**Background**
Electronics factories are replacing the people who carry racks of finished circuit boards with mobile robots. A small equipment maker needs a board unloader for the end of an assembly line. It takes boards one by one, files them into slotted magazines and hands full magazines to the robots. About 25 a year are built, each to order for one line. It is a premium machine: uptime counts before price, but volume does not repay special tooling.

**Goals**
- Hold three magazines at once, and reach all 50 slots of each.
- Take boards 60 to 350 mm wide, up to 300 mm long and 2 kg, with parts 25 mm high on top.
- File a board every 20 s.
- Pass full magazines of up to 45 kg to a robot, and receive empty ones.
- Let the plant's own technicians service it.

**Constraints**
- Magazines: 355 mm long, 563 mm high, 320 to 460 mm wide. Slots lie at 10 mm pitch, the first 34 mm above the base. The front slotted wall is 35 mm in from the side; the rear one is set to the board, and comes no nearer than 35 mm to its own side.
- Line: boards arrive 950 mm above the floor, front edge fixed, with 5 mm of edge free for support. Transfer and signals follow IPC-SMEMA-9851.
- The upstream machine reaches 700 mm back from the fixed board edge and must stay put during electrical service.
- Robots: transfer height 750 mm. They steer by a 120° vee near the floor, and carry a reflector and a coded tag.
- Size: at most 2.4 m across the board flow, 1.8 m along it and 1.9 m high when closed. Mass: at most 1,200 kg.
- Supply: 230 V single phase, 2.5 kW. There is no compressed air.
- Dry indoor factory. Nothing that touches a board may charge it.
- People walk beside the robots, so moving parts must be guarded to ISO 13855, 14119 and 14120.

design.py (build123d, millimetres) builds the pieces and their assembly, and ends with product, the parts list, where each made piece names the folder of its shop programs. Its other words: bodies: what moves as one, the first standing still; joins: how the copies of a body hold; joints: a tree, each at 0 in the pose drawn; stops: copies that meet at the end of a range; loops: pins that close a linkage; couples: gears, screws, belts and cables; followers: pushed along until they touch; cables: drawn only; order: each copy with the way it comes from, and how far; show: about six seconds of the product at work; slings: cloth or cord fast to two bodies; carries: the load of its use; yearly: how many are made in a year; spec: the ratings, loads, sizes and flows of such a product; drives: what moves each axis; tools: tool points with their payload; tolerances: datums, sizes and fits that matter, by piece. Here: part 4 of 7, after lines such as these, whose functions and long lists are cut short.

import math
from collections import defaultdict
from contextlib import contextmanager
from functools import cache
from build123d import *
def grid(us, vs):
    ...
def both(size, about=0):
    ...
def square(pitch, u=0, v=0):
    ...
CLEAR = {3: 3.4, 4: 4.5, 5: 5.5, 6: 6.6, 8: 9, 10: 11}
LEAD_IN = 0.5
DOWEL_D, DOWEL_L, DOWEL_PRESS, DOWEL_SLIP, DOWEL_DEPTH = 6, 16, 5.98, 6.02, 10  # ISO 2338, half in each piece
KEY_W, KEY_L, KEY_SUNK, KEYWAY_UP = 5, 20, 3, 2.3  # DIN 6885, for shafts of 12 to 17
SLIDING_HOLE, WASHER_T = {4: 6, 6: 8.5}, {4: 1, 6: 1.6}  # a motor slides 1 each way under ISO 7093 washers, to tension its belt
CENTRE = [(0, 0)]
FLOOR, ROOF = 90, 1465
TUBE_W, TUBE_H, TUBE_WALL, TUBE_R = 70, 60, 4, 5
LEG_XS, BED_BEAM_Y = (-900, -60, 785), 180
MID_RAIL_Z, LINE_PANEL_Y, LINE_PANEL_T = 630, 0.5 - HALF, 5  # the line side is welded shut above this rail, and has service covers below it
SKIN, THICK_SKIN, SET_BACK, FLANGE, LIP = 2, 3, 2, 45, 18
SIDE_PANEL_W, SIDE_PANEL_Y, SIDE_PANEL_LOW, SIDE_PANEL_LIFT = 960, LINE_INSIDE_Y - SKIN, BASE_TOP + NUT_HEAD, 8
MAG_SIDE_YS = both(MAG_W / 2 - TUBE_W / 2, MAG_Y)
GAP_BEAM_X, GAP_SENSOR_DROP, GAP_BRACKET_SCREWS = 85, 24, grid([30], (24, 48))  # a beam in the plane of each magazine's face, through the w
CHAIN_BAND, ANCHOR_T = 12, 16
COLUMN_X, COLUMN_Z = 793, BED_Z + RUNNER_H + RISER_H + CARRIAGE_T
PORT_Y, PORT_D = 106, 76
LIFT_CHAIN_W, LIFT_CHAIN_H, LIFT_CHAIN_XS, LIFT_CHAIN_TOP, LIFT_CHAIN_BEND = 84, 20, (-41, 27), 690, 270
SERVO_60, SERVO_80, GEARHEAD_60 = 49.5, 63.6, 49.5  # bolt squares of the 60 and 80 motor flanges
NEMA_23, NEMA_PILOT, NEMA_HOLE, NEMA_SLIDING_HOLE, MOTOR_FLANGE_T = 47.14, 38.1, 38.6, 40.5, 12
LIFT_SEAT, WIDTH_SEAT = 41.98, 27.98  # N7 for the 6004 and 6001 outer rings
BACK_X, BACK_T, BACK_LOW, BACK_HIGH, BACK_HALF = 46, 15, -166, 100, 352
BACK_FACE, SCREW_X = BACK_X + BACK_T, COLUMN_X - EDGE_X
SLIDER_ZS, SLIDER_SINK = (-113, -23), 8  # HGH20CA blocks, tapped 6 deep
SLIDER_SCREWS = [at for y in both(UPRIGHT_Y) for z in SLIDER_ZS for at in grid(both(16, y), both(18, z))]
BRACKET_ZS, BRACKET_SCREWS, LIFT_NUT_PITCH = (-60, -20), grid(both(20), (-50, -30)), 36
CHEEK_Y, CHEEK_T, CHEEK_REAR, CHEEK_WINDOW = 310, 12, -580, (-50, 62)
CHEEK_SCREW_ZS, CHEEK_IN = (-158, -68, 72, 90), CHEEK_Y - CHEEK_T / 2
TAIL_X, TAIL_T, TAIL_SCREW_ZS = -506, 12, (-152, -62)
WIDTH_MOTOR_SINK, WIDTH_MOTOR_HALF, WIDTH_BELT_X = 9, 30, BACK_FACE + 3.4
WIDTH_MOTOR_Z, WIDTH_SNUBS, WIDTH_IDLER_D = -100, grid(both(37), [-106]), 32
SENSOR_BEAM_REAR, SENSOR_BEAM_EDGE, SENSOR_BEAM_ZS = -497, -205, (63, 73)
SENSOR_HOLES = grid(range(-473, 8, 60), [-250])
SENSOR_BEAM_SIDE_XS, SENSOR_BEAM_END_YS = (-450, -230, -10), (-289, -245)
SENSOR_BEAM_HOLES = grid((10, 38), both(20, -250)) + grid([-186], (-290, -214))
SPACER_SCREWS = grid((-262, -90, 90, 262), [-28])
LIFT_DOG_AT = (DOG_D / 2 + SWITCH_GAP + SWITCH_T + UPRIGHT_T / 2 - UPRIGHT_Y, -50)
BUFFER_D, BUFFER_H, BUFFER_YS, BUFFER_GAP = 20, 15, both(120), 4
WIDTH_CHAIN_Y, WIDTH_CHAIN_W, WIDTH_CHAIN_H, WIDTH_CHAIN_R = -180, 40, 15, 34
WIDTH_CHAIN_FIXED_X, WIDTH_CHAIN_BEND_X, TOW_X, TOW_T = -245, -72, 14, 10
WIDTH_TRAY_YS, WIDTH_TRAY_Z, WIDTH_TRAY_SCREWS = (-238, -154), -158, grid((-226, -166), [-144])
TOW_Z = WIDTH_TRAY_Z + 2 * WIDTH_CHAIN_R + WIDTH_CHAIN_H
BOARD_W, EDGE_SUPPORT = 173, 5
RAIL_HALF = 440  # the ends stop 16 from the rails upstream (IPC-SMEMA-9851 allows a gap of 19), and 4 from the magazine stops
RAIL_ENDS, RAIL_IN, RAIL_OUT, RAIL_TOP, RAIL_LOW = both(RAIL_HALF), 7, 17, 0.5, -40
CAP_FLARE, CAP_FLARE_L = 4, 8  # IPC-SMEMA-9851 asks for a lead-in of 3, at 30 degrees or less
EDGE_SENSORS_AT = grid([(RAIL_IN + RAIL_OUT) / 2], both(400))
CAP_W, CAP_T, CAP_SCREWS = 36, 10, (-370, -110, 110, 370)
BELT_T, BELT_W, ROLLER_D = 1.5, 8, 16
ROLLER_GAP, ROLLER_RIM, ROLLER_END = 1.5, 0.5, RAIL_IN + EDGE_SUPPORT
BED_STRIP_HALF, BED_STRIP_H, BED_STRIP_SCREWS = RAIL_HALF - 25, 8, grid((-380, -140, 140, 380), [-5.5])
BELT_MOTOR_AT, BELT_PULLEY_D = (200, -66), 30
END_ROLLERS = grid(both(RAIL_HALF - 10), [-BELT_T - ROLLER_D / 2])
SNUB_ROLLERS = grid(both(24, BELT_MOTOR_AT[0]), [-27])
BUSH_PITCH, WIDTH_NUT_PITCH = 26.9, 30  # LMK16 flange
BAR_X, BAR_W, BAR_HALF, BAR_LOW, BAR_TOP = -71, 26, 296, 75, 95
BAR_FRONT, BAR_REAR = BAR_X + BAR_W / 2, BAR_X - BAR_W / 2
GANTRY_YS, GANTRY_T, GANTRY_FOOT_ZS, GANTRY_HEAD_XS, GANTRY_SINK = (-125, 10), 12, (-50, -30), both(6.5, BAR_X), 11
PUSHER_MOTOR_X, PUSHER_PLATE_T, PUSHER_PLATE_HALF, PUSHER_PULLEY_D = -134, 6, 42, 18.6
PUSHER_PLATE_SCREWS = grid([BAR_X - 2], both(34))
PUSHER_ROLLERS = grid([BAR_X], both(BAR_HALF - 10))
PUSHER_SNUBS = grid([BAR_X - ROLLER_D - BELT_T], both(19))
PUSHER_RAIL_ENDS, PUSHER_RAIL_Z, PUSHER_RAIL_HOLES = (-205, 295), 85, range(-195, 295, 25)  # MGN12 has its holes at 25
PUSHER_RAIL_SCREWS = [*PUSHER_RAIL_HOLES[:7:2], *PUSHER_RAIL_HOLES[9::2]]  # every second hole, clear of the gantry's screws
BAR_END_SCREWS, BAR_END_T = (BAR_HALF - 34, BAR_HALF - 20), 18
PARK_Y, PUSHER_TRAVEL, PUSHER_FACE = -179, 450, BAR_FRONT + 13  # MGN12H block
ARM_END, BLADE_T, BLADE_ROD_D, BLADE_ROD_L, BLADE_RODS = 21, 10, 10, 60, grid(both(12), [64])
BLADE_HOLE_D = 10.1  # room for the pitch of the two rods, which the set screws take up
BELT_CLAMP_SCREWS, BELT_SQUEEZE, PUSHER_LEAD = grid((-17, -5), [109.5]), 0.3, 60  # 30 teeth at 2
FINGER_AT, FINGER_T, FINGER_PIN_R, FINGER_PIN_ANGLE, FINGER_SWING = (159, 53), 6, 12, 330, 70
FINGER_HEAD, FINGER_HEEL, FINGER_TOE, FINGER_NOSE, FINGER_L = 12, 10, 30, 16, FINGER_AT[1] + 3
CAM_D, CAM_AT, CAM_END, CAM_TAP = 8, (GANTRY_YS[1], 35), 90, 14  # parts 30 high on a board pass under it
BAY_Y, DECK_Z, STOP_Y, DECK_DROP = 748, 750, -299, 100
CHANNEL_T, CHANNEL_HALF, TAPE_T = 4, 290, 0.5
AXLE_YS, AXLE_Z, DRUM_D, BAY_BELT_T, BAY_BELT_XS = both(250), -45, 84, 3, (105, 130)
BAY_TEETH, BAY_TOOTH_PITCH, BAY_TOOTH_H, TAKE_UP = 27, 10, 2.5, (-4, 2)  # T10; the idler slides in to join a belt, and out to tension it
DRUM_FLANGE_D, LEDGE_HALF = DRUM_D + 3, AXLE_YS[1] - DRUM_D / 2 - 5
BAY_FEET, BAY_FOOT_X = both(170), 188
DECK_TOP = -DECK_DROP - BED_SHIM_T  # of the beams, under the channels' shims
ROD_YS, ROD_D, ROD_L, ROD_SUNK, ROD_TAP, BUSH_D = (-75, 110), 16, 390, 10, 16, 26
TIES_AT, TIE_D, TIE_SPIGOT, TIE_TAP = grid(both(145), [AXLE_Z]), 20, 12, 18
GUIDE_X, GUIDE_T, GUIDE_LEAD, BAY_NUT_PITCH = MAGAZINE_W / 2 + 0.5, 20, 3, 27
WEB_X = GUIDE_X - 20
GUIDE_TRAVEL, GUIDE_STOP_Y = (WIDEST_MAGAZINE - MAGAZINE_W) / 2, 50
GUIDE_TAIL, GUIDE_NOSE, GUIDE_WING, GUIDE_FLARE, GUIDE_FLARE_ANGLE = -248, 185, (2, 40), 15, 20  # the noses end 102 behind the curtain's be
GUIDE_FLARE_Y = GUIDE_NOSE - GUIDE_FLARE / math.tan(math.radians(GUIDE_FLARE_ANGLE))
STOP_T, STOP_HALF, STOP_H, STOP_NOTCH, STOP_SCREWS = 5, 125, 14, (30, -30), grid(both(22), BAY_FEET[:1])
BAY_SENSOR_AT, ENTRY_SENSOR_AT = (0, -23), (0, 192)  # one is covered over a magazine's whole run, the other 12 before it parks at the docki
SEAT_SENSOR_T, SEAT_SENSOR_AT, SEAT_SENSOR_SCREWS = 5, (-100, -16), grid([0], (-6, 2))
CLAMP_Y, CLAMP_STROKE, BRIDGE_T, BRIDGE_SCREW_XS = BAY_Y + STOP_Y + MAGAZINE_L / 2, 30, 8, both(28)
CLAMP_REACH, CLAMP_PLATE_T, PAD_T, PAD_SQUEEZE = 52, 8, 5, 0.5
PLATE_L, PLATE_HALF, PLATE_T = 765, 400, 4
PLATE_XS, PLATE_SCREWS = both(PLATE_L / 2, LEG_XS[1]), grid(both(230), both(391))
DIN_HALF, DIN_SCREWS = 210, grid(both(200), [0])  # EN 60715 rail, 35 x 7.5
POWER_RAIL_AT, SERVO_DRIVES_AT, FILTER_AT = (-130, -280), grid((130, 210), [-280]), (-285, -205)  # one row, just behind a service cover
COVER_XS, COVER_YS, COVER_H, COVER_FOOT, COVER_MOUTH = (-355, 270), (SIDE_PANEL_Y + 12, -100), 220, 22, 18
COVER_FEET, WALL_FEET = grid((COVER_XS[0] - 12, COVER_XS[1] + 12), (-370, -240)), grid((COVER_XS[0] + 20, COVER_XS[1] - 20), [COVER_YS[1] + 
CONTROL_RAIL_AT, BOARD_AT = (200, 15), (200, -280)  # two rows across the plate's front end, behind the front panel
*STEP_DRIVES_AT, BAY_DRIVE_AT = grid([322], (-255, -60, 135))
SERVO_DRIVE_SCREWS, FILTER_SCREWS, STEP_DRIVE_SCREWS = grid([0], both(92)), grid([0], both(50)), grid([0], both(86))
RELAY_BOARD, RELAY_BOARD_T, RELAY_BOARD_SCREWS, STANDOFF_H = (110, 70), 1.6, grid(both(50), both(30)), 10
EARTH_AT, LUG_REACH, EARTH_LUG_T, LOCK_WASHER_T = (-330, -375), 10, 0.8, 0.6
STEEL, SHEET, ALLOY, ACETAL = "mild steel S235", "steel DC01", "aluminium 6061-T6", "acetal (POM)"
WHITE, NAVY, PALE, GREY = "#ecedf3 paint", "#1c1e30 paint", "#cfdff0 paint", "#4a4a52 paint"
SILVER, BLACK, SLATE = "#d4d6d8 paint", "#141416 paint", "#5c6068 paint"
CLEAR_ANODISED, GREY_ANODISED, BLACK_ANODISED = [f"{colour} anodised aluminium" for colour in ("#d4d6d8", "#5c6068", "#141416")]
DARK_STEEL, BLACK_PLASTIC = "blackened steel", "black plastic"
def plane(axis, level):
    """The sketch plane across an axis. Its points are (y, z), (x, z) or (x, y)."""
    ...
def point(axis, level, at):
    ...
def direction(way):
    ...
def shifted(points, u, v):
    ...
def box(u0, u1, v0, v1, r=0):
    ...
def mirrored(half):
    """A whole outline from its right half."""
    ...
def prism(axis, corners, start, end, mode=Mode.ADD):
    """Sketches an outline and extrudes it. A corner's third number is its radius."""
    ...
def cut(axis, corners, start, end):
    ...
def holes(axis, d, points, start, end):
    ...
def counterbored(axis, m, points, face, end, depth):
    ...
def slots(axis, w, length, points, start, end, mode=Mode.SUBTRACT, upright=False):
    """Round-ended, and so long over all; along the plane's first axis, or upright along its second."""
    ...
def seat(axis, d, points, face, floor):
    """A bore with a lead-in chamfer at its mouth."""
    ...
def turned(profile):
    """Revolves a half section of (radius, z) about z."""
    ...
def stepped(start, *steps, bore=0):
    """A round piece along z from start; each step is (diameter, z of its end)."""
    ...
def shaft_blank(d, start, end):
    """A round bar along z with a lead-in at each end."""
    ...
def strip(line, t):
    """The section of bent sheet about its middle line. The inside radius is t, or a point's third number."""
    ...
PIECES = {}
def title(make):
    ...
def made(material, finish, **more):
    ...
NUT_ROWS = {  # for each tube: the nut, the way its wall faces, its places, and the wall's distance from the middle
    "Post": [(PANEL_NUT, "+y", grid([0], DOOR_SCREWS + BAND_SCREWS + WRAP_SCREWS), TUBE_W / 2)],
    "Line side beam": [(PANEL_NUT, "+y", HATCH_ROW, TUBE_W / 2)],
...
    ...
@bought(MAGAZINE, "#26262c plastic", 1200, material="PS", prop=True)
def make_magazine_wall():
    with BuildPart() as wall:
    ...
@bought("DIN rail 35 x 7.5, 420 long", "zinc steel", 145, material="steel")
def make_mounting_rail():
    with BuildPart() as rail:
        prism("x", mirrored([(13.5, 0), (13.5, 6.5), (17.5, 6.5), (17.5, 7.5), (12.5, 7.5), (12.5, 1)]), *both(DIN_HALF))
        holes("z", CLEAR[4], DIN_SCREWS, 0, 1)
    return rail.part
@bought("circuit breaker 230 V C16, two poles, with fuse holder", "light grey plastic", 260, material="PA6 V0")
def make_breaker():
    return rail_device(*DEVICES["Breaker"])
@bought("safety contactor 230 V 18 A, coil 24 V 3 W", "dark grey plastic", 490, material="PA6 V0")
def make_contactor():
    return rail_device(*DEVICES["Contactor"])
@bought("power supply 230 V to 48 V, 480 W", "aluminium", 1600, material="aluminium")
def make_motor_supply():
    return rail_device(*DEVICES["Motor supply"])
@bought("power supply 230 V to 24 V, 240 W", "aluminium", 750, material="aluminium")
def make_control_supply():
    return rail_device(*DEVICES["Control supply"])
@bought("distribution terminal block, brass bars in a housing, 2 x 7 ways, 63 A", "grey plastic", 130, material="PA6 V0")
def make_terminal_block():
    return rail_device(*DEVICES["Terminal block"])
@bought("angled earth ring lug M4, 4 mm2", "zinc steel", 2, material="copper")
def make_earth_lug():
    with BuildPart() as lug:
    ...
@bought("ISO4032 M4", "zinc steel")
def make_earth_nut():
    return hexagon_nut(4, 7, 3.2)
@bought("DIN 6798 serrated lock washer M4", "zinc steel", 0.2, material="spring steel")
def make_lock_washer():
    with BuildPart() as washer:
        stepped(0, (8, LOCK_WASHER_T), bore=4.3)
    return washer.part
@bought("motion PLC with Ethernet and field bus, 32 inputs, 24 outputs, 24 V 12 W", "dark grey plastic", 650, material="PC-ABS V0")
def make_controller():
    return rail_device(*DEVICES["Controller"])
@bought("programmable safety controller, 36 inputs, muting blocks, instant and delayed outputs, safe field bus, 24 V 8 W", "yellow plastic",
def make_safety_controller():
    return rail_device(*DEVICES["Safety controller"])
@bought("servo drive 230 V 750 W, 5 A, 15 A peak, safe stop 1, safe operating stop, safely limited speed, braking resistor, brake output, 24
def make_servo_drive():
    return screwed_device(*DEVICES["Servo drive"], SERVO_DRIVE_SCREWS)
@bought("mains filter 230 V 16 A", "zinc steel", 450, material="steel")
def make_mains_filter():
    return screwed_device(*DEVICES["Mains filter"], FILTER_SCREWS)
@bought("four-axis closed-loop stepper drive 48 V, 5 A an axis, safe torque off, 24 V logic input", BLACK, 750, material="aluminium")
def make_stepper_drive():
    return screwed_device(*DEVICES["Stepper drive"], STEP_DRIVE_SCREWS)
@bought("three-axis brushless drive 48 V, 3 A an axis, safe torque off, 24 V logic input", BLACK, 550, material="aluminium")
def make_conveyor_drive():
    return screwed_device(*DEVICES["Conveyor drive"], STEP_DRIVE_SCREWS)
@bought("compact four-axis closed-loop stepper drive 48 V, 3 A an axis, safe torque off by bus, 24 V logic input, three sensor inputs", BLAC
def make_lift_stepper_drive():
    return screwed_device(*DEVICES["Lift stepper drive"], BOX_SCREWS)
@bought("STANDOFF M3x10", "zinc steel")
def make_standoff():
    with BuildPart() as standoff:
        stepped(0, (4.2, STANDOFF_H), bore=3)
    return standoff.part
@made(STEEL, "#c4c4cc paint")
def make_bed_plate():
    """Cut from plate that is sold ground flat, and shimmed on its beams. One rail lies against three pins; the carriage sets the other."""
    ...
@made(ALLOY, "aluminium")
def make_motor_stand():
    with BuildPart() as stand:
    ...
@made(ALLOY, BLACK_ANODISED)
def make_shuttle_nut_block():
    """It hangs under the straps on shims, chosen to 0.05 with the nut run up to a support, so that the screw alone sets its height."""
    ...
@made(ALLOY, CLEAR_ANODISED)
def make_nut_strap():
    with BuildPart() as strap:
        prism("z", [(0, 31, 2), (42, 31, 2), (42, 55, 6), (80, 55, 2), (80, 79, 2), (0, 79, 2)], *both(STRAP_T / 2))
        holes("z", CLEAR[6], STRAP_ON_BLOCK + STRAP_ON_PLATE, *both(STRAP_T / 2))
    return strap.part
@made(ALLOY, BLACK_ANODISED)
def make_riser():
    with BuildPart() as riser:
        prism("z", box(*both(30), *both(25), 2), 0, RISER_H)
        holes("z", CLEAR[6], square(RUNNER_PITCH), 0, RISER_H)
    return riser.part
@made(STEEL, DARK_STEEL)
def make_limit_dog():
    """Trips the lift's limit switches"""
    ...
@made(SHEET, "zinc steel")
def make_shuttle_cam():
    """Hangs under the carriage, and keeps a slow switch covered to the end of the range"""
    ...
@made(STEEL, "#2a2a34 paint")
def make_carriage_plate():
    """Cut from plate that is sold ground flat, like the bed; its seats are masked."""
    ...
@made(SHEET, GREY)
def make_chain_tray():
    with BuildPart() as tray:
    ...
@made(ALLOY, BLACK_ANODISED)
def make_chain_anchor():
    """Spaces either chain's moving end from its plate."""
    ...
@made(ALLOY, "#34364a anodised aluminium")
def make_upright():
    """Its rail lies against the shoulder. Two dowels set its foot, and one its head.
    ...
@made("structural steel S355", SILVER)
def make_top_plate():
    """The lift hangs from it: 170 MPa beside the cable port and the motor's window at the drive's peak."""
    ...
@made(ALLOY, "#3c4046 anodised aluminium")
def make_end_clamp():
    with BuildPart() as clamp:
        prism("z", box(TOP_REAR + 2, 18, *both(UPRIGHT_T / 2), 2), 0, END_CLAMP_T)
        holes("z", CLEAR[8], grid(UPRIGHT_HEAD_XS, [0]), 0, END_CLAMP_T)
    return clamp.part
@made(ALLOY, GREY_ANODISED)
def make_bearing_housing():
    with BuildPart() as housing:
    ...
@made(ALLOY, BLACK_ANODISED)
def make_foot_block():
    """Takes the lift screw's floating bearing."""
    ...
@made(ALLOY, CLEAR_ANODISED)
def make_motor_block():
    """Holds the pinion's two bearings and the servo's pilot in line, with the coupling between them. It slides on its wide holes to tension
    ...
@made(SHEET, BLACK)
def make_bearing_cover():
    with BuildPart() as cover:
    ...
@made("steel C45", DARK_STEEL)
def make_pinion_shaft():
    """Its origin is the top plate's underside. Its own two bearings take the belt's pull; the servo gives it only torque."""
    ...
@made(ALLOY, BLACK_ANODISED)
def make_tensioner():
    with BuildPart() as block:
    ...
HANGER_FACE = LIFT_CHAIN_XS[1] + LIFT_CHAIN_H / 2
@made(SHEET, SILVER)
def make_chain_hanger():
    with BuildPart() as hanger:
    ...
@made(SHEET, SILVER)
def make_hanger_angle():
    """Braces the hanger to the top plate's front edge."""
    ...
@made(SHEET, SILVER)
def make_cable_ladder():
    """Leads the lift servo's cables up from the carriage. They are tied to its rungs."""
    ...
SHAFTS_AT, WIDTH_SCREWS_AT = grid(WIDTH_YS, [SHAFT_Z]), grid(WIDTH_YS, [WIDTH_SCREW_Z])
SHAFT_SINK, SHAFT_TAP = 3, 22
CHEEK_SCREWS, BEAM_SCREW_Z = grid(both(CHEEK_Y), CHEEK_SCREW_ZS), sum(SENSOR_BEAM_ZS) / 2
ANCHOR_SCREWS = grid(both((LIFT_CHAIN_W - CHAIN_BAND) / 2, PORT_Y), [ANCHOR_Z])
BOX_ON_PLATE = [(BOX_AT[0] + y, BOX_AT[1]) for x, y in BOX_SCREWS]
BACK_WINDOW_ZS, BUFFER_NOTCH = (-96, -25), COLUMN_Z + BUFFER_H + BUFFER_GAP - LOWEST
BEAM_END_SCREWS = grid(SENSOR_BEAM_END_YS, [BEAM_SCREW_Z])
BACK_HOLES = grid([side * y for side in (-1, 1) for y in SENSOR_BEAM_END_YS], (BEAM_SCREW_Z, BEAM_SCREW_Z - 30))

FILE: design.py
@made(ALLOY, CLEAR_ANODISED)
def make_back_plate():
    with BuildPart() as plate:
        notch = [(210, BACK_HIGH), (210, 62, 7), (190, 62, 7), (190, BACK_HIGH)]
        prism("x", mirrored([(BACK_HALF, BACK_LOW, 3), (BACK_HALF, 22, 3), (324, 22, 7), (324, BACK_HIGH, 3), *notch]), BACK_X, BACK_FACE)
        for y in both(BELT_MOTOR_AT[0]):
            cut("x", box(*both(40, y), *BACK_WINDOW_ZS, 8), BACK_X, BACK_FACE)
        for y in both(sum(WIDTH_TRAY_YS) / 2):
            cut("x", box(*both(20, y), -148, -111, 3), BACK_X, BACK_FACE)
        for y in BUFFER_YS:
            cut("x", box(*both(BUFFER_D / 2 + 5, y), BACK_LOW - 10, BUFFER_NOTCH, 3), BACK_X, BACK_FACE)
        cut("x", box(*both(WIDTH_MOTOR_HALF), *both(WIDTH_MOTOR_HALF, WIDTH_MOTOR_Z), 5), BACK_X, BACK_X + WIDTH_MOTOR_SINK)
        holes("x", NEMA_SLIDING_HOLE, [(0, WIDTH_MOTOR_Z)], BACK_X, BACK_FACE)
        holes("x", SLIDING_HOLE[4], square(NEMA_23, 0, WIDTH_MOTOR_Z), BACK_X, BACK_FACE)
        holes("x", 12, grid(both(200), [BEAM_SCREW_Z - 30]), BACK_X, BACK_FACE)
        seat("x", WIDTH_SEAT, WIDTH_SCREWS_AT, BACK_X, BACK_X + 8)
        holes("x", 22, WIDTH_SCREWS_AT, BACK_X, BACK_FACE)
        seat("x", 16, SHAFTS_AT, BACK_X, BACK_X + SHAFT_SINK)
        counterbored("x", 5, SLIDER_SCREWS, BACK_X, BACK_FACE, SLIDER_SINK)
        holes("x", CLEAR[8], SHAFTS_AT + BRACKET_SCREWS, BACK_X, BACK_FACE)
        holes("x", CLEAR[6], SPACER_SCREWS + [LIFT_DOG_AT], BACK_X, BACK_FACE)
        holes("x", CLEAR[5], CHEEK_SCREWS, BACK_X, BACK_FACE)
        holes("x", CLEAR[4], ANCHOR_SCREWS + BACK_HOLES, BACK_X, BACK_FACE)
        holes("x", 5, WIDTH_SNUBS, BACK_X, BACK_FACE)
        holes("x", 4, BOX_ON_PLATE + WIDTH_TRAY_SCREWS, BACK_X, BACK_FACE)
    return plate.part


@made(ALLOY, "#34364a anodised aluminium")
def make_lift_nut_bracket():
    """Its origin is the lift screw's axis at board level."""
    with BuildPart() as bracket:
        back = BACK_FACE - SCREW_X
        prism("z", [(back, -34), (31, -34, 8), (31, 34, 8), (back, 34)], *BRACKET_ZS)
        seat("z", 40, CENTRE, *BRACKET_ZS)
        holes("z", 6, square(LIFT_NUT_PITCH), BRACKET_ZS[0], BRACKET_ZS[0] + 20)
        holes("x", 8, BRACKET_SCREWS, back, back + 21)
    return bracket.part


@made(ALLOY, BLACK_ANODISED)
def make_cheek():
    with BuildPart() as cheek:
        (low, high), throat = CHEEK_WINDOW, CHEEK_REAR + 38
        prism("y", [(BACK_X, BACK_LOW), (BACK_X, low), (throat, low, 12), (throat, high, 12), (BACK_X, high), (BACK_X, BACK_HIGH),
                    (CHEEK_REAR, BACK_HIGH, 8), (CHEEK_REAR, -90, 8), (TAIL_X - 14, BACK_LOW, 8)], *both(CHEEK_T / 2))
        for x in (-380, -230, -80):
            cut("y", box(*both(62, x), BACK_LOW + 28, low - 28, 16), *both(CHEEK_T / 2))
        holes("x", 5, grid([0], CHEEK_SCREW_ZS), BACK_X - 15, BACK_X)
        holes("y", CLEAR[5], grid([TAIL_X + TAIL_T / 2], TAIL_SCREW_ZS), *both(CHEEK_T / 2))
        holes("y", CLEAR[4], grid(SENSOR_BEAM_SIDE_XS, [BEAM_SCREW_Z]), *both(CHEEK_T / 2))
    return cheek.part


@made(ALLOY, "#34364a anodised aluminium")
def make_tail_plate():
    with BuildPart() as plate:
        face = TAIL_X + TAIL_T
        prism("x", mirrored([(CHEEK_IN, BACK_LOW), (CHEEK_IN, CHEEK_WINDOW[0]), (250, CHEEK_WINDOW[0], 4), (250, -104, 10)]), TAIL_X, face)
        seat("x", WIDTH_SEAT, WIDTH_SCREWS_AT, face, face - 8)
        holes("x", 22, WIDTH_SCREWS_AT, TAIL_X, face)
        seat("x", 16, SHAFTS_AT, face, face - SHAFT_SINK)
        holes("x", CLEAR[8], SHAFTS_AT, TAIL_X, face)
        holes("x", 4, WIDTH_TRAY_SCREWS, TAIL_X, face)
        for side in (-1, 1):
            holes("y", 5, grid([TAIL_X + TAIL_T / 2], TAIL_SCREW_ZS), side * CHEEK_IN, side * (CHEEK_IN - 12))
    return plate.part


@made(ALLOY, CLEAR_ANODISED)
def make_sensor_beam():
    """Its row of holes sets the board sensor across the conveyor."""
    with BuildPart() as beam:
        prism("z", box(SENSOR_BEAM_REAR, BACK_X, -CHEEK_IN, SENSOR_BEAM_EDGE), *SENSOR_BEAM_ZS)
        holes("z", 4, SENSOR_HOLES + SENSOR_BEAM_HOLES, *SENSOR_BEAM_ZS)
        holes("y", 4, grid(SENSOR_BEAM_SIDE_XS, [BEAM_SCREW_Z]), -CHEEK_IN, 12 - CHEEK_IN)
        holes("x", 4, BEAM_END_SCREWS, BACK_X - 14, BACK_X)
    return beam.part


WIDTH_CHAIN_YS = both((WIDTH_CHAIN_W - CHAIN_BAND) / 2, WIDTH_CHAIN_Y)
TOW_ON_RAIL = grid(both(5, WIDTH_CHAIN_Y), [TOW_Z + TOW_T / 2])


@made(SHEET, BLACK)
def make_width_tray():
    """Carries the width chain, and beside it the cables to its fixed end."""
    with BuildPart() as tray:
        t, (near, far), rear = SKIN, WIDTH_TRAY_YS, TAIL_X + TAIL_T
        floor = WIDTH_TRAY_Z - t / 2
        prism("y", strip([(rear + t / 2, floor + 21), (rear + t / 2, floor), (BACK_X - t / 2, floor), (BACK_X - t / 2, floor + 21)], t), near + 2 * t, far - 2 * t)
        prism("x", strip([(near + t / 2, floor + 13), (near + t / 2, floor), (far - t / 2, floor), (far - t / 2, floor + 13)], t), rear + 2 * t, BACK_X - 2 * t)
        holes("x", CLEAR[4], WIDTH_TRAY_SCREWS, rear, BACK_X)
        holes("z", CLEAR[4], grid([WIDTH_CHAIN_FIXED_X], WIDTH_CHAIN_YS), WIDTH_TRAY_Z - t, WIDTH_TRAY_Z)
    return tray.part


@made(ALLOY, BLACK_ANODISED)
def make_chain_tow():
    """Takes the width chain's end along with the moving rail"""
    with BuildPart() as tow:
        prism("z", box(-RAIL_IN, TOW_X + 10, *both(WIDTH_CHAIN_W / 2 + 2, WIDTH_CHAIN_Y), 2), TOW_Z, TOW_Z + TOW_T)
        holes("z", CLEAR[4], grid([TOW_X], WIDTH_CHAIN_YS), TOW_Z, TOW_Z + TOW_T)
        holes("x", 4, TOW_ON_RAIL, -RAIL_IN, 14 - RAIL_IN)
    return tow.part


WIDTH_SHAFT_ENDS = (TAIL_X + TAIL_T - SHAFT_SINK, BACK_X + SHAFT_SINK)


@made("hardened shaft steel", "steel")
def make_width_shaft():
    with BuildPart() as shaft:
        start, end = WIDTH_SHAFT_ENDS
        shaft_blank(16, start, end)
        holes("z", 8, CENTRE, start, start + SHAFT_TAP)
        holes("z", 8, CENTRE, end - SHAFT_TAP, end)
    return shaft.part


@made(ALLOY, "aluminium")
def make_rail_spacer():
    with BuildPart() as spacer:
        stepped(0, (18, BACK_X - RAIL_OUT), bore=CLEAR[6])
    return spacer.part


def rail_outline(belly):
    start, end = RAIL_ENDS
    return [(start, RAIL_TOP), (start, RAIL_LOW, 8), *belly, (end, RAIL_LOW, 8), (end, RAIL_TOP)]


def rail_plate_holes(inner, outer):
    holes("x", NEMA_HOLE, [BELT_MOTOR_AT], inner, outer)
    holes("x", CLEAR[4], square(NEMA_23, *BELT_MOTOR_AT), inner, outer)
    holes("x", 5, END_ROLLERS + SNUB_ROLLERS, inner, outer)
    holes("x", CLEAR[3], BED_STRIP_SCREWS, inner, outer)
    holes("z", 4, grid([(inner + outer) / 2], CAP_SCREWS), RAIL_TOP, RAIL_TOP - 14)


@made(ALLOY, "aluminium")
def make_fixed_rail_plate():
    with BuildPart() as plate:
        near, far = both(36, BELT_MOTOR_AT[0])
        prism("x", rail_outline([(near, RAIL_LOW, 8), (near, -100, 6), (far, -100, 6), (far, RAIL_LOW, 8)]), RAIL_IN, RAIL_OUT)
        rail_plate_holes(RAIL_IN, RAIL_OUT)
        holes("x", 6, SPACER_SCREWS, RAIL_IN, RAIL_OUT)
        holes("z", 4, EDGE_SENSORS_AT, RAIL_LOW, RAIL_LOW + 12)
    return plate.part


BUSH_SCREWS = [at for y, z in SHAFTS_AT for at in square(BUSH_PITCH, y, z)]
NUT_ON_RAIL = [(y + v, z) for y, z in WIDTH_SCREWS_AT for u, v in WIDTH_NUT_SCREWS]
GANTRY_FOOT_SCREWS, GANTRY_HEAD_SCREWS = grid(GANTRY_YS, GANTRY_FOOT_ZS), grid(GANTRY_HEAD_XS, GANTRY_YS)


@made(ALLOY, "aluminium")
def make_moving_rail_plate():
    with BuildPart() as plate:
        prism("x", rail_outline(mirrored([(-302, RAIL_LOW, 7), (-302, -142, 6), (-258, -142, 6), (-258, -100, 8)])), -RAIL_OUT, -RAIL_IN)
        rail_plate_holes(-RAIL_IN, -RAIL_OUT)
        seat("x", 28, SHAFTS_AT, -RAIL_OUT, -RAIL_IN)
        holes("x", 22.5, WIDTH_SCREWS_AT, -RAIL_OUT, -RAIL_IN)
        holes("x", 4, BUSH_SCREWS, -RAIL_OUT, -RAIL_IN)
        holes("x", CLEAR[4], NUT_ON_RAIL + TOW_ON_RAIL, -RAIL_OUT, -RAIL_IN)
        cut("x", box(*both(10, WIDTH_CHAIN_Y), -110, TOW_Z - 1, 4), -RAIL_OUT, -RAIL_IN)  # cable way
        holes("x", CLEAR[5], GANTRY_FOOT_SCREWS, -RAIL_OUT, -RAIL_IN)
    return plate.part


CAP_AT = grid([(RAIL_IN + RAIL_OUT) / 2], CAP_SCREWS)


@made(ALLOY, "nickel-plated aluminium")
def make_guide_cap():
    """Guides the board's edge; both ends are flared to lead it in."""
    with BuildPart() as cap:
        end = [(0, RAIL_HALF - CAP_FLARE_L), (CAP_FLARE, RAIL_HALF), (CAP_W, RAIL_HALF)]
        prism("z", end + [(x, -y) for x, y in reversed(end)], RAIL_TOP, RAIL_TOP + CAP_T)
        counterbored("z", 4, CAP_AT, RAIL_TOP + CAP_T, RAIL_TOP, 4.5)
    return cap.part


@made(ACETAL, BLACK_PLASTIC)
def make_belt_bed():
    with BuildPart() as bed:
        prism("x", box(*both(BED_STRIP_HALF), -BELT_T - BED_STRIP_H, -BELT_T), -EDGE_SUPPORT, RAIL_IN)
        holes("x", 3, BED_STRIP_SCREWS, -EDGE_SUPPORT, RAIL_IN)
    return bed.part


BELT_GROOVE, BELT_FLANGE_D, BELT_FLANGE_T = both(BELT_W / 2 + 0.5, RAIL_OUT), BELT_PULLEY_D + 4, 1.5


@made(ALLOY, "aluminium")
def make_belt_pulley():
    """Its origin is the stepper's flange."""
    with BuildPart() as pulley:
        near, far = BELT_GROOVE
        stepped(near - BELT_FLANGE_T, (BELT_FLANGE_D, near), (BELT_PULLEY_D, far), (BELT_FLANGE_D, far + BELT_FLANGE_T), bore=8)
        holes("x", 4, [(0, RAIL_OUT)], 0, BELT_PULLEY_D / 2)
    return pulley.part


# ---------------------------------------------------------------- pusher
@made(ALLOY, BLACK_ANODISED)
def make_gantry_post():
    with BuildPart() as post:
        prism("y", [(-RAIL_OUT, -60), (-RAIL_OUT, -20), (BAR_FRONT, -20, 10), (BAR_FRONT, BAR_LOW), (BAR_REAR, BAR_LOW), (BAR_REAR, -60, 25)], *both(GANTRY_T / 2))
        holes("x", 5, grid([0], GANTRY_FOOT_ZS), -RAIL_OUT, -RAIL_OUT - 15)
        holes("z", 4, grid(GANTRY_HEAD_XS, [0]), BAR_LOW, BAR_LOW - 14)
        holes("x", CLEAR[5], [(0, CAM_AT[1])], BAR_REAR, BAR_FRONT)
    return post.part


@made("free-cutting steel 11SMnPb30", DARK_STEEL)
def make_finger_cam():
    """The finger rides up on it as the pusher parks, and lies clear of the boards that come in"""
    with BuildPart() as cam:
        shaft_blank(CAM_D, BAR_FRONT, CAM_END)
        holes("z", 5, CENTRE, BAR_FRONT, BAR_FRONT + CAM_TAP)
    return cam.part


BAR_END_AT = grid([side * y for side in (-1, 1) for y in BAR_END_SCREWS], [PUSHER_RAIL_Z])
PUSHER_PLATE_Z = BAR_TOP - PUSHER_PLATE_T


@made(ALLOY, BLACK_ANODISED)
def make_pusher_bar():
    with BuildPart() as bar:
        prism("z", box(BAR_REAR, BAR_FRONT, *both(BAR_HALF)), BAR_LOW, BAR_TOP)
        cut("z", box(BAR_REAR, BAR_FRONT, *both(PUSHER_PLATE_HALF + 0.5)), PUSHER_PLATE_Z, BAR_TOP)
        counterbored("z", 4, GANTRY_HEAD_SCREWS, BAR_TOP, BAR_LOW, GANTRY_SINK)
        holes("z", 5, PUSHER_ROLLERS, BAR_LOW, BAR_TOP)
        holes("z", 4, PUSHER_PLATE_SCREWS, BAR_LOW, BAR_TOP)
        holes("x", 3, grid(PUSHER_RAIL_SCREWS, [PUSHER_RAIL_Z]), BAR_FRONT, BAR_FRONT - 10)
        holes("x", 4, BAR_END_AT, BAR_REAR, BAR_REAR + 11)
    return bar.part


@made(ALLOY, "#78787c anodised aluminium")
def make_bar_end():
    """Closes the end of the pusher's bar and stops its block."""
    with BuildPart() as end:
        back, half = BAR_REAR - BAR_END_T, (BAR_TOP - BAR_LOW) / 2
        prism("x", [(BAR_HALF - 44, -half), (BAR_HALF + 6, -half), (BAR_HALF + 6, half), (BAR_HALF - 44, half)], back, BAR_REAR)
        prism("x", box(BAR_HALF, BAR_HALF + 6, *both(half)), BAR_REAR, PUSHER_FACE + 3)
        holes("x", CLEAR[4], grid(BAR_END_SCREWS, [0]), back, BAR_REAR)
    return end.part


@made(ALLOY, BLACK_ANODISED)
def make_pusher_motor_plate():
    with BuildPart() as plate:
        prism("z", box(PUSHER_MOTOR_X - 36, BAR_FRONT - 6, *both(PUSHER_PLATE_HALF), 3), 0, PUSHER_PLATE_T)
        holes("z", NEMA_SLIDING_HOLE, [(PUSHER_MOTOR_X, 0)], 0, PUSHER_PLATE_T)
        holes("z", SLIDING_HOLE[4], square(NEMA_23, PUSHER_MOTOR_X), 0, PUSHER_PLATE_T)
        holes("z", CLEAR[4], PUSHER_PLATE_SCREWS, 0, PUSHER_PLATE_T)
        holes("z", 5, PUSHER_SNUBS, 0, PUSHER_PLATE_T)
    return plate.part


BELT_INSIDE = BAR_X + ROLLER_D / 2
CLAMP_JAW = BELT_INSIDE + BELT_SQUEEZE
PUSHER_BLOCK_SCREWS, ARM_T, TAB_ZS, ARM_ZS = square(20, 0, PUSHER_RAIL_Z), 9, (99.5, 114), (57, 71)
PUSHER_BELT_Z = BAR_TOP + (ROLLER_GAP + ROLLER_END - SMALL_BELT_W) / 2


@made(ALLOY, CLEAR_ANODISED)
def make_pusher_carriage():
    with BuildPart() as carriage:
        face, tab = PUSHER_FACE + ARM_T, BELT_INSIDE + BELT_T
        prism("y", [(PUSHER_FACE, ARM_ZS[0]), (ARM_END, ARM_ZS[0]), (ARM_END, ARM_ZS[1]), (face, ARM_ZS[1]), (face, TAB_ZS[1]),
                    (tab, TAB_ZS[1]), (tab, TAB_ZS[0]), (PUSHER_FACE, TAB_ZS[0])], *both(21))
        holes("x", CLEAR[3], PUSHER_BLOCK_SCREWS + BELT_CLAMP_SCREWS, tab, face)
        holes("x", 8, BLADE_RODS, ARM_END, ARM_END - 18)
    return carriage.part


@made(ALLOY, CLEAR_ANODISED)
def make_belt_clamp():
    with BuildPart() as clamp:
        back, edge = BELT_INSIDE - 4.5, PUSHER_BELT_Z + SMALL_BELT_W
        prism("y", [(back, TAB_ZS[0]), (CLAMP_JAW, TAB_ZS[0]), (CLAMP_JAW, edge), (BELT_INSIDE + BELT_T, edge), (BELT_INSIDE + BELT_T, TAB_ZS[1]), (back, TAB_ZS[1])], -22, 0)
        holes("x", 3, BELT_CLAMP_SCREWS, back, BELT_INSIDE + BELT_T)
    return clamp.part


FINGER_PIN_AT = tuple(Vector(FINGER_AT) + Vector(FINGER_PIN_R, 0).rotate(Axis.Z, FINGER_PIN_ANGLE))[:2]
BLADE_LOW, BLADE_BACK, BLADE_TOP = CAM_AT[1] + CAM_D / 2 + 3, CHEEK_WINDOW[1] - 2, 76
CAM_OFF = Vector(CAM_AT[0] - PARK_Y - FINGER_AT[0], FINGER_AT[1] - CAM_AT[1])  # from the parked finger's pivot
FINGER_RAKE = math.atan2(FINGER_HEEL, FINGER_L) + math.asin(FINGER_HEAD / math.hypot(FINGER_HEEL, FINGER_L))
FINGER_RAISED = round(math.degrees(math.atan2(CAM_OFF.X, CAM_OFF.Y) + math.asin((FINGER_HEAD + CAM_D / 2) / CAM_OFF.length) - FINGER_RAKE), 2)


@made(ALLOY, BLACK_ANODISED)
def make_pusher_blade():
    """Slides across the conveyor on two rods, and is locked on them by set screws. It passes over the cam, and through the cheek's window."""
    with BuildPart() as blade:
        tip = FINGER_AT[0] + FINGER_NOSE
        prism("x", [(-22, BLADE_LOW, 2), (tip, BLADE_LOW, 2), (tip, BLADE_BACK, 2), (22, BLADE_BACK, 6), (22, BLADE_TOP, 2), (-22, BLADE_TOP, 2)], 0, BLADE_T)
        holes("x", BLADE_HOLE_D, BLADE_RODS, 0, BLADE_T)
        holes("z", 5, [(BLADE_T / 2, y) for y, z in BLADE_RODS], BLADE_RODS[0][1], BLADE_TOP)
        holes("x", 4, [FINGER_AT, FINGER_PIN_AT], 0, BLADE_T)
    return blade.part


@made(ACETAL, BLACK_PLASTIC)
def make_pusher_finger():
    """Of dissipative acetal. It drops behind the board as the pusher leaves its park; the screw in its slot takes the push. Only its toe enters the magazine."""
    with BuildPart() as finger:
        tip, back, top = -FINGER_L, -FINGER_HEAD, BLADE_BACK - FINGER_AT[1]
        prism("x", [(FINGER_NOSE, top, 6), (back, top, 4), (back, back * math.tan(FINGER_RAKE / 2), FINGER_HEAD), (FINGER_HEEL, tip, 1), (FINGER_TOE, tip, 1),
                    (FINGER_TOE, tip + 12, 1), (FINGER_NOSE, tip + 18, 1)], *both(FINGER_T / 2))
        holes("x", 5.1, CENTRE, *both(FINGER_T / 2))
        with BuildSketch(plane("x", -FINGER_T / 2)):
            with BuildLine():
                arc = CenterArc((0, 0), FINGER_PIN_R, FINGER_PIN_ANGLE - FINGER_SWING + 0.5, FINGER_SWING - 1)
            SlotArc(arc, 5.2)
        extrude(amount=FINGER_T, mode=Mode.SUBTRACT)
    return finger.part


# ---------------------------------------------------------------- bays
WEB_OUT = WEB_X + CHANNEL_T
BUSHES_AT = grid([side * y for y in ROD_YS for side in (-1, 1)], [AXLE_Z])


@made(STEEL, "#1a1a24 paint")
def make_bay_channel():
    """The foot stands on shims on the deck, and the belt slides on the taped top flange. The bearings slide in slots, to tension the belts."""
    with BuildPart() as side:
        t, web = CHANNEL_T, WEB_X + CHANNEL_T / 2
        foot, top = t / 2 - DECK_DROP, TAPE_TOP - TAPE_T - t / 2
        prism("y", strip([(BAY_FOOT_X + 16, foot), (web, foot), (web, top - 1.5 * t)], t), *both(CHANNEL_HALF))
        prism("y", strip([(web, top - 3 * t), (web, top), (BAY_BELT_XS[0] - 6, top)], t), *both(LEDGE_HALF))
        holes("z", CLEAR[8], grid([BAY_FOOT_X], BAY_FEET), -DECK_DROP, t - DECK_DROP)
        holes("x", 32.2, grid(AXLE_YS, [AXLE_Z]), WEB_X, WEB_OUT)
        holes("x", CLEAR[5], [at for y in AXLE_YS for at in square(GEARHEAD_60, y, AXLE_Z)], WEB_X, WEB_OUT)
        slots("x", CLEAR[6], CLEAR[6] + TAKE_UP[1] - TAKE_UP[0], [(y + v, AXLE_Z) for y in both(AXLE_YS[1] + sum(TAKE_UP) / 2) for u, v in FLANGE_BEARING_SCREWS], WEB_X, WEB_OUT)
        holes("x", NEMA_HOLE, [(0, AXLE_Z)], WEB_X, WEB_OUT)
        holes("x", CLEAR[4], square(NEMA_23, 0, AXLE_Z), WEB_X, WEB_OUT)
        holes("x", BUSH_D, BUSHES_AT, WEB_X, WEB_OUT)
        holes("x", TIE_SPIGOT, TIES_AT, WEB_X, WEB_OUT)
        holes("x", CLEAR[8], [(GUIDE_STOP_Y, AXLE_Z)], WEB_X, WEB_OUT)
    return side.part


@made("free-cutting steel 11SMnPb30", "zinc steel")
def make_tie_bar():
    """Two hold a bay's webs parallel, and their spigots set the bushes in line; the feet are then shimmed to the deck as they stand."""
    with BuildPart() as bar:
        end, r = WEB_OUT - 0.5, TIE_SPIGOT / 2 - 0.01
        half = [(TIE_D / 2, WEB_X), (r, WEB_X), (r, end - LEAD_IN), (r - LEAD_IN, end), (0, end)]
        turned([(u, -z) for u, z in reversed(half)] + half)
        for side in (-1, 1):
            holes("z", 6, CENTRE, side * end, side * (end - TIE_TAP))
    return bar.part


@made(STEEL, "zinc steel")
def make_nut_plate():
    """Inside the web, behind a flange bearing."""
    with BuildPart() as plate:
        prism("z", box(*both(18), *both(36), 8), 0, CHANNEL_T)
        holes("z", 24, CENTRE, 0, CHANNEL_T)
        holes("z", 6, FLANGE_BEARING_SCREWS, 0, CHANNEL_T)
    return plate.part


SHAFT_END, SHAFT_SHOULDER, DRIVE_SCREW_X, DRIVE_BORE = WEB_OUT + 19, WEB_OUT + 1, WEB_X - 3.5, 30


def journal(side):
    return [(10, side * (SHAFT_SHOULDER - LEAD_IN)), (10 - LEAD_IN, side * SHAFT_SHOULDER), (7.5, side * SHAFT_SHOULDER),
            (7.5, side * (SHAFT_END - LEAD_IN)), (7.5 - LEAD_IN, side * SHAFT_END), (0, side * SHAFT_END)]


@made("free-cutting steel 11SMnPb30", "zinc steel")
def make_idler_shaft():
    with BuildPart() as shaft:
        turned(journal(-1)[::-1] + journal(1))
    return shaft.part


@made("free-cutting steel 11SMnPb30", "zinc steel")
def make_drive_shaft():
    """Its bored end sits on the gearmotor's shaft."""
    with BuildPart() as shaft:
        end = WEB_X + 0.5
        turned(journal(-1)[::-1] + [(10, end - LEAD_IN), (10 - LEAD_IN, end), (6 + LEAD_IN, end), (6, end - LEAD_IN), (6, end - DRIVE_BORE), (0, end - DRIVE_BORE)])
        holes("x", 4, [(0, DRIVE_SCREW_X)], 0, 10)
        holes("y", 4, [(0, DRIVE_SCREW_X)], 0, -10)
    return shaft.part


@made("hardened shaft steel", "steel")
def make_guide_rod():
    with BuildPart() as rod:
        shaft_blank(ROD_D, -ROD_L, 0)
        holes("z", 6, CENTRE, -ROD_TAP, 0)
    return rod.part


GUIDE_SCREWS, RODS_AT, ROD_SCREW_SINK = [(v, AXLE_Z) for u, v in GUIDE_NUT_SCREWS], grid(ROD_YS, [AXLE_Z]), 4


def guide_plate(hand):
    """Its inner face is x = 0. Its own two rods run in bushes in both channels, 285 apart; those of the other guide pass through it. hand: the way that its nose points."""
    with BuildPart() as guide:
        (low, high), (near, far) = GUIDE_WING, sorted((hand * GUIDE_TAIL, hand * GUIDE_NOSE))
        prism("x", [(132, AXLE_Z - 23, 10), (132, low, 12), (far, low), (far, high), (near, high), (near, low), (-132, low, 12), (-132, AXLE_Z - 23, 10)], 0, GUIDE_T)
        cut("z", [(0, hand * GUIDE_FLARE_Y), (GUIDE_FLARE, hand * GUIDE_NOSE), (0, hand * GUIDE_NOSE)], low, high)
        seat("x", ROD_D, RODS_AT, 0, ROD_SUNK)
        counterbored("x", 6, RODS_AT, GUIDE_T, 0, ROD_SCREW_SINK)
        holes("x", ROD_D + 2, [(-y, z) for y, z in RODS_AT], 0, GUIDE_T)
        holes("x", 14, [(0, AXLE_Z)], 0, GUIDE_T)
        holes("x", 6, [(GUIDE_STOP_Y, AXLE_Z)], 0, GUIDE_T)
        holes("x", 18.2, [(0, AXLE_Z)], 0, 12.5)
        counterbored("x", 4, GUIDE_SCREWS, GUIDE_T, 0, 5)
    return guide.part


@made(ALLOY, BLACK_ANODISED)
def make_magazine_guide():
    return guide_plate(1)


@made(ALLOY, BLACK_ANODISED)
def make_rear_magazine_guide():
    return guide_plate(-1)


SEAT_SENSOR_HOLES = shifted(SEAT_SENSOR_SCREWS, *SEAT_SENSOR_AT)


@made(STEEL, "zinc steel")
def make_magazine_stop():
    """The gap sensor's beam passes through its notch, and its tongue carries the bay's sensor."""
    with BuildPart() as stop:
        t, foot, (x, y), (notch, floor) = STOP_T, BAY_FEET[0] + 18, BAY_SENSOR_AT, STOP_NOTCH
        prism("x", strip([(foot, DECK_TOP + t / 2), (STOP_Y - t / 2, DECK_TOP + t / 2), (STOP_Y - t / 2, STOP_H)], t), *both(STOP_HALF))
        prism("z", box(x - 35, x + 15, foot - 10, y + 12, 4), DECK_TOP, DECK_TOP + t)
        cut("y", box(*both(notch / 2, GAP_BEAM_X), floor, STOP_H + 10, 5), STOP_Y - t, STOP_Y)
        holes("z", CLEAR[8], STOP_SCREWS, DECK_TOP, DECK_TOP + t)
        holes("z", 4, [BAY_SENSOR_AT], DECK_TOP, DECK_TOP + t)
        holes("y", 3, SEAT_SENSOR_HOLES, STOP_Y - t, STOP_Y)
    return stop.part


@made(SHEET, "zinc steel")
def make_gap_bracket():
    """Its origin is on the beam. The sensor tilts on its screw, and the foot slides in its slots; the beam has 7.5 to spare toward the rails, and 8.5 elsewhere."""
    with BuildPart() as bracket:
        t, (x, near), (_, far) = THICK_SKIN, *GAP_BRACKET_SCREWS
        web = SENSOR_T / 2 + t / 2
        prism("y", strip([(x + 12, -t / 2), (web, -t / 2), (web, -GAP_SENSOR_DROP - 12)], t), near - 10, far + 10)
        prism("x", box(-9, near, *both(12, -GAP_SENSOR_DROP), 3), *both(t / 2, web))
        slots("z", CLEAR[4], 10, GAP_BRACKET_SCREWS, -t, 0)
        holes("x", 4, [(0, -GAP_SENSOR_DROP)], *both(t / 2, web))
    return bracket.part


BRIDGE_SCREWS = grid(BRIDGE_SCREW_XS, [y - CLAMP_Y for y in MAG_SIDE_YS])


@made(STEEL, "zinc steel")
def make_clamp_bridge():
    with BuildPart() as bridge:
        prism("z", box(*both(45), BRIDGE_SCREWS[0][1] - 18, BRIDGE_SCREWS[1][1] + 18, 6), -BRIDGE_T, 0)
        holes("z", 30.5, CENTRE, -BRIDGE_T, 0)
        holes("z", CLEAR[4], square(NEMA_23), -BRIDGE_T, 0)
        holes("z", CLEAR[6], BRIDGE_SCREWS, -BRIDGE_T, 0)
    return bridge.part


@made(ALLOY, "aluminium")
def make_clamp_plate():
    with BuildPart() as plate:
        prism("z", box(*both(140), *both(35), 6), -CLAMP_PLATE_T, 0)
        holes("z", CLEAR[6], CENTRE, -CLAMP_PLATE_T, 0)
    return plate.part


@made("rubber NBR", "black rubber")
def make_clamp_pad():
    with BuildPart() as pad:
        prism("z", box(*both(25), *both(32), 4), -PAD_T, 0)
    return pad.part


# ---------------------------------------------------------------- electrics plates
def electrics_plate(side, vents_y, taps):
    """Its end toward the middle legs is notched round them."""
    end = side * PLATE_L / 2
    prism("z", box(*both(PLATE_L / 2 - 0.5), *both(PLATE_HALF), 3), -PLATE_T, 0)
    for y in both(BED_BEAM_Y):
        cut("z", box(*both(TUBE_H / 2 + 6, end), *both(TUBE_W / 2 + 6, y), 4), -PLATE_T, 0)
    slots("z", 8, 50, grid(range(-300, 121, 42), [vents_y]), -PLATE_T, 0, upright=True)  # air inlet
    holes("z", CLEAR[4], PLATE_SCREWS, -PLATE_T, 0)
    holes("z", 4, taps, -PLATE_T, 0)


def across(points, at):
    """Points turned a quarter, for what lies across a plate."""
    return shifted([(-v, u) for u, v in points], *at)


POWER_SCREWS = [at for x, y in SERVO_DRIVES_AT for at in shifted(SERVO_DRIVE_SCREWS, x, y)] + across(FILTER_SCREWS, FILTER_AT)
CONTROL_SCREWS = [at for x, y in [*STEP_DRIVES_AT, BAY_DRIVE_AT] for at in shifted(STEP_DRIVE_SCREWS, x, y)]


@made(SHEET, GREY)
def make_power_plate():
    with BuildPart() as plate:
        electrics_plate(1, COVER_YS[1] - 45, shifted(DIN_SCREWS, *POWER_RAIL_AT) + POWER_SCREWS + COVER_FEET + WALL_FEET + [EARTH_AT])
    return plate.part


@made(SHEET, GREY)
def make_power_cover():
    """With the plate, its wall and the service cover it encloses all that is on 230 V. No cable passes it, and it draws out through the service opening."""
    with BuildPart() as cover:
        t, (left, right), top = SKIN, COVER_XS, COVER_H - SKIN / 2
        prism("y", strip([(left + t / 2, SIDE_PANEL_LIFT), (left + t / 2, top), (right - t / 2, top), (right - t / 2, SIDE_PANEL_LIFT)], t), *COVER_YS)
        for side, out in ((left, -1), (right, 1)):
            wall = side - out * t / 2
            prism("y", strip([(wall, 20), (wall, t / 2), (side + out * COVER_FOOT, t / 2)], t), 15 - PLATE_HALF, COVER_YS[1])
        slots("x", 4, 120, grid((-330, -190), range(110, 191, 10)), left, right)  # air outlets
        holes("z", CLEAR[4], COVER_FEET, 0, t)
    return cover.part


@made(SHEET, GREY)
def make_power_wall():
    """The fixed back of the power cover. The cables leave under it, between its feet."""
    with BuildPart() as wall:
        t, face = SKIN, COVER_YS[1] - 6
        left, right = COVER_XS[0] + t + 1, COVER_XS[1] - t - 1
        prism("y", box(left, right, COVER_MOUTH, COVER_H - t - 1, 3), face, face + t)
        for ends in ((left, left + 34), (right - 34, right)):
            prism("x", strip([(face + t / 2, COVER_MOUTH + 10), (face + t / 2, t / 2), (face + COVER_FOOT + t, t / 2)], t), *ends)
        holes("z", CLEAR[4], WALL_FEET, 0, t)
    return wall.part

@made(SHEET, GREY)
def make_control_plate():
    with BuildPart() as plate:
        electrics_plate(-1, 45, across(DIN_SCREWS, CONTROL_RAIL_AT) + CONTROL_SCREWS)
        holes("z", 4.2, across(RELAY_BOARD_SCREWS, BOARD_AT), -PLATE_T, 0)
    return plate.part


@made("FR4", "green plastic")
def make_relay_board():
    """Its relays give the line the dry contacts of IPC-SMEMA-9851: one says "ready", the other is spare."""
    with BuildPart() as board:
        prism("z", box(*both(RELAY_BOARD[0] / 2), *both(RELAY_BOARD[1] / 2)), 0, RELAY_BOARD_T)
        holes("z", 3.2, RELAY_BOARD_SCREWS, 0, RELAY_BOARD_T)
    return board.part


# ---------------------------------------------------------------- assembly: places, bodies, joins and order
PLACES, BODIES = defaultdict(list), defaultdict(list, frame=[])
ORDER, JOINS, JOINTS, COUPLES, FOLLOWERS, DRIVES, STOPS, LOOPS, SLINGS = [], [], [], [], [], [], [], [], []
SCREW_KINDS = {"Cap screw": "ISO4762", "Button screw": "ISO7380", "Set screw": "ISO4026"}
BENCH = [ORDER]  # the steps of the group that is being built stand last


def along(way, origin, x_way=None):
    """A place whose z points this way."""
    return Plane(origin, x_dir=direction(x_way or ("+x" if way[1] == "z" else "+z")), z_dir=direction(way)).location


def join(kind, first, *others):
    JOINS.extend([first, other, kind] for other in others)

class Station:
    """A datum on one body, from which pieces are placed and put in."""

    def __init__(self, datum=Location(), body="frame"):
        self.datum, self.body = datum, body

    def at(self, place=Location(), body=None):
        return Station(self.datum * place, body or self.body)

    def spot(self, *xyz):
        return [round(v, 3) for v in (self.datum * Pos(*xyz)).position]

    def way(self, way, length=1):
        return [round(b - a, 3) for a, b in zip(self.spot(0, 0, 0), self.spot(direction(way) * length))]

    def copy(self, piece, place=Location(), body=None):
        name = piece if isinstance(piece, str) else title(piece)
        PLACES[name].append(self.datum * place)
        BODIES[body or self.body].append(f"{name}-{len(PLACES[name])}")
        return f"{name}-{len(PLACES[name])}"

    def step(self, copies, way="+z", travel=60):
        """way: where they come from, a list of moves outward, or how a belt or chain is laid in place."""
        if isinstance(way, list):
            BENCH[-1].append({"put": copies, "path": [self.way(*move) for move in way]})
        elif way[0] in "+-":
            BENCH[-1].append({"put": copies, "from": self.way(way), "travel": travel})
        else:
            BENCH[-1].append({"put": copies, "in_place": way})
        return copies

    def put(self, piece, place=Location(), way="+z", travel=60, body=None):
        return self.step([self.copy(piece, place, body)], way, travel)[0]

    def put_all(self, piece, places, way="+z", travel=60, body=None):
        return self.step([self.copy(piece, place, body) for place in places], way, travel)

    def screws(self, m, length, way, level, points, *then, kind="Cap screw"):
        """Screws whose heads bear at level and face this way. then: the further moves that lead out of the cabinet."""
        name = f"{kind} M{m}x{length}"
        PIECES[name] = {"bought": f"{SCREW_KINDS[kind]} M{m}x{length}", "finish": "stainless steel" if kind == "Button screw" else DARK_STEEL}
        return self.put_all(name, [along(way, point(way[1], level, at)) for at in points], [(way, length + 2), *then] if then else way, length + 2)

    def buttons(self, *where):
        return self.screws(*where, kind="Button screw")

    def set_screw(self, m, length, radius, z, way="+x"):
        return self.screws(m, length, way, (radius + length) * (1 if way[0] == "+" else -1), [(0, z)], kind="Set screw")

    def dowels(self, host, level, points, out=DOWEL_L / 2):
        """Pressed in from above, until they stand so far out of this face."""
        join("press", host, *self.put_all(make_dowel, [Pos(*at, level + out - DOWEL_L) for at in points], travel=20))

    def shimmed(self, way, flange, points, *then):
        """Packs the gap between a panel's flange and its nuts from behind, and screws it fast. flange: the level of its outer and inner face."""
        self.put_all(make_panel_shim, [along(way, point(way[1], flange[0], at)) for at in points], "-z", 60)
        self.buttons(6, 16, way, flange[1], points, *then)

    def rivet_nuts(self, *tubes):
        """Sets the nuts of these tubes, once their frame is welded and coated."""
        for copy in tubes:
            name, _, n = copy.rpartition("-")
            host = Station(PLACES[name][int(n) - 1], self.body)
            for nut, way, points, half in NUT_ROWS[name]:
                level = half if way[0] == "+" else -half
                join("crimp", copy, *host.put_all(nut, [along(way, point(way[1], level, at)) for at in points], way, 17))

    @contextmanager
    def group(self, name, way="+z", travel=60):
        """What is put inside is built aside, and then brought in as one."""
        name = f"{name} {1 + sum(step.get('group', '').rpartition(' ')[0] == name for step in GROUPS)}"
        GROUPS.append({"group": name, "steps": []})
        group = GROUPS[-1]
        BENCH.append(group["steps"])
        yield
        BENCH.pop()
        BENCH[-1].append(group)
        self.step(["@" + name], way, travel)

    def joint(self, name, kind, way, span=None, **more):
        """A joint through this datum; its moving body takes the joint's name."""
        JOINTS.append({"name": name, "type": kind, "on": self.body, "moves": name, "at": self.spot(0, 0, 0), "axis": self.way(way), **({"range": list(span)} if span else {}), **more})
        return self.at(body=name)


GROUPS = []


def drive(joint, motor, rated, peak, speed, brake=False):
    DRIVES.append({"joint": joint, "by": list(motor), "rated": rated, "peak": peak, "speed": speed, "brake": brake})


def couple(follows, driver, between, **how):
    COUPLES.append({"follows": follows, "drive": driver, "between": list(between), **how})


def motor(case, rotor, flange, body, way="-z", travel=40):
    """Puts a motor at its flange, with its rotor on the body named."""
    return flange.step([flange.copy(case), flange.copy(rotor, body=body)], way, travel)


def sliding_stepper(flange, body):
    """A stepper that slides in the wide holes of its 6 thick seat, to tension its belt."""
    stepper = motor(make_stepper, make_stepper_rotor, flange, body)
    flange.put_all(make_stepper_washer, [Pos(*at, 6) for at in square(NEMA_23)], travel=10)
    flange.buttons(4, 12, "+z", 6 + WASHER_T[4], square(NEMA_23))
    return stepper


def bearing(outer, inner, seat_at, body, housing, way="+z"):
    rings = seat_at.step([seat_at.copy(outer), seat_at.copy(inner, body=body)], way, 90)
    join("press", rings[0], housing)
    return rings[1]


def pulley(make, shaft, place, way="+z", travel=35):
    """Its set screw bears on the key, or on the shaft's flat."""
    d, bore, width, hub, m, *keyed = PULLEYS[title(make)]
    copy = shaft.at(place).put(make, way=way, travel=travel)
    shaft.at(place).set_screw(m, 5, bore / 2 + (KEY_W - KEY_SUNK if keyed else -0.5), width + 1.5 + m)
    return copy


def roller(station, place, name, axis, makes=(make_roller_stud, make_roller)):
    """A stud roller on a hinge of its own."""
    stud = station.at(place)
    station.at(Pos(place.position)).joint(name, "hinge", axis)
    return name, stud.step([stud.copy(makes[0]), stud.copy(makes[1], body=name)], "+z", 12)[1]


def belt_rollers(rollers, snubs, driver, wheel, loop):
    for name, copy in rollers:
        couple(name, driver, (copy, wheel), belt=loop)
    for name, copy in snubs:
        couple(name, driver, (copy, wheel), belt=loop, crossed=True)


FRAME, BASE = Station(), Station(Pos(COLUMN_X, 0, COLUMN_Z), "shuttle")
LIFT_CHAIN_PLACE = along("-x", (HANGER_FACE, PORT_Y, LIFT_CHAIN_BEND))
LINE_PLACE = facing((0, LINE_PANEL_Y, 0), "-y")
TURN_Z, TURN_Y, TURN_X = Rot(0, 0, 180), Rot(0, 180, 0), Rot(180, 0, 0)


def post(make, x, y, turn=Location(), way="+x"):
    """A post on its foot plate. All frame welds are MIG fillets, ground flush on the outside."""
    plate = FRAME.put(make_foot_plate, Pos(x, y, FLOOR), way)
    upright = FRAME.put(make, Pos(x, y) * turn, way)
    join("weld", upright, plate)
    return upright


def feet(make, points):
    with_nut = [Pos(x, y, FLOOR - 8) for x, y in points]
    for place, (x, y) in zip(with_nut, points):
        with FRAME.group("foot", "-z", 50):
            FRAME.put(make, Pos(x, y))
            FRAME.put(make_foot_nut, place)
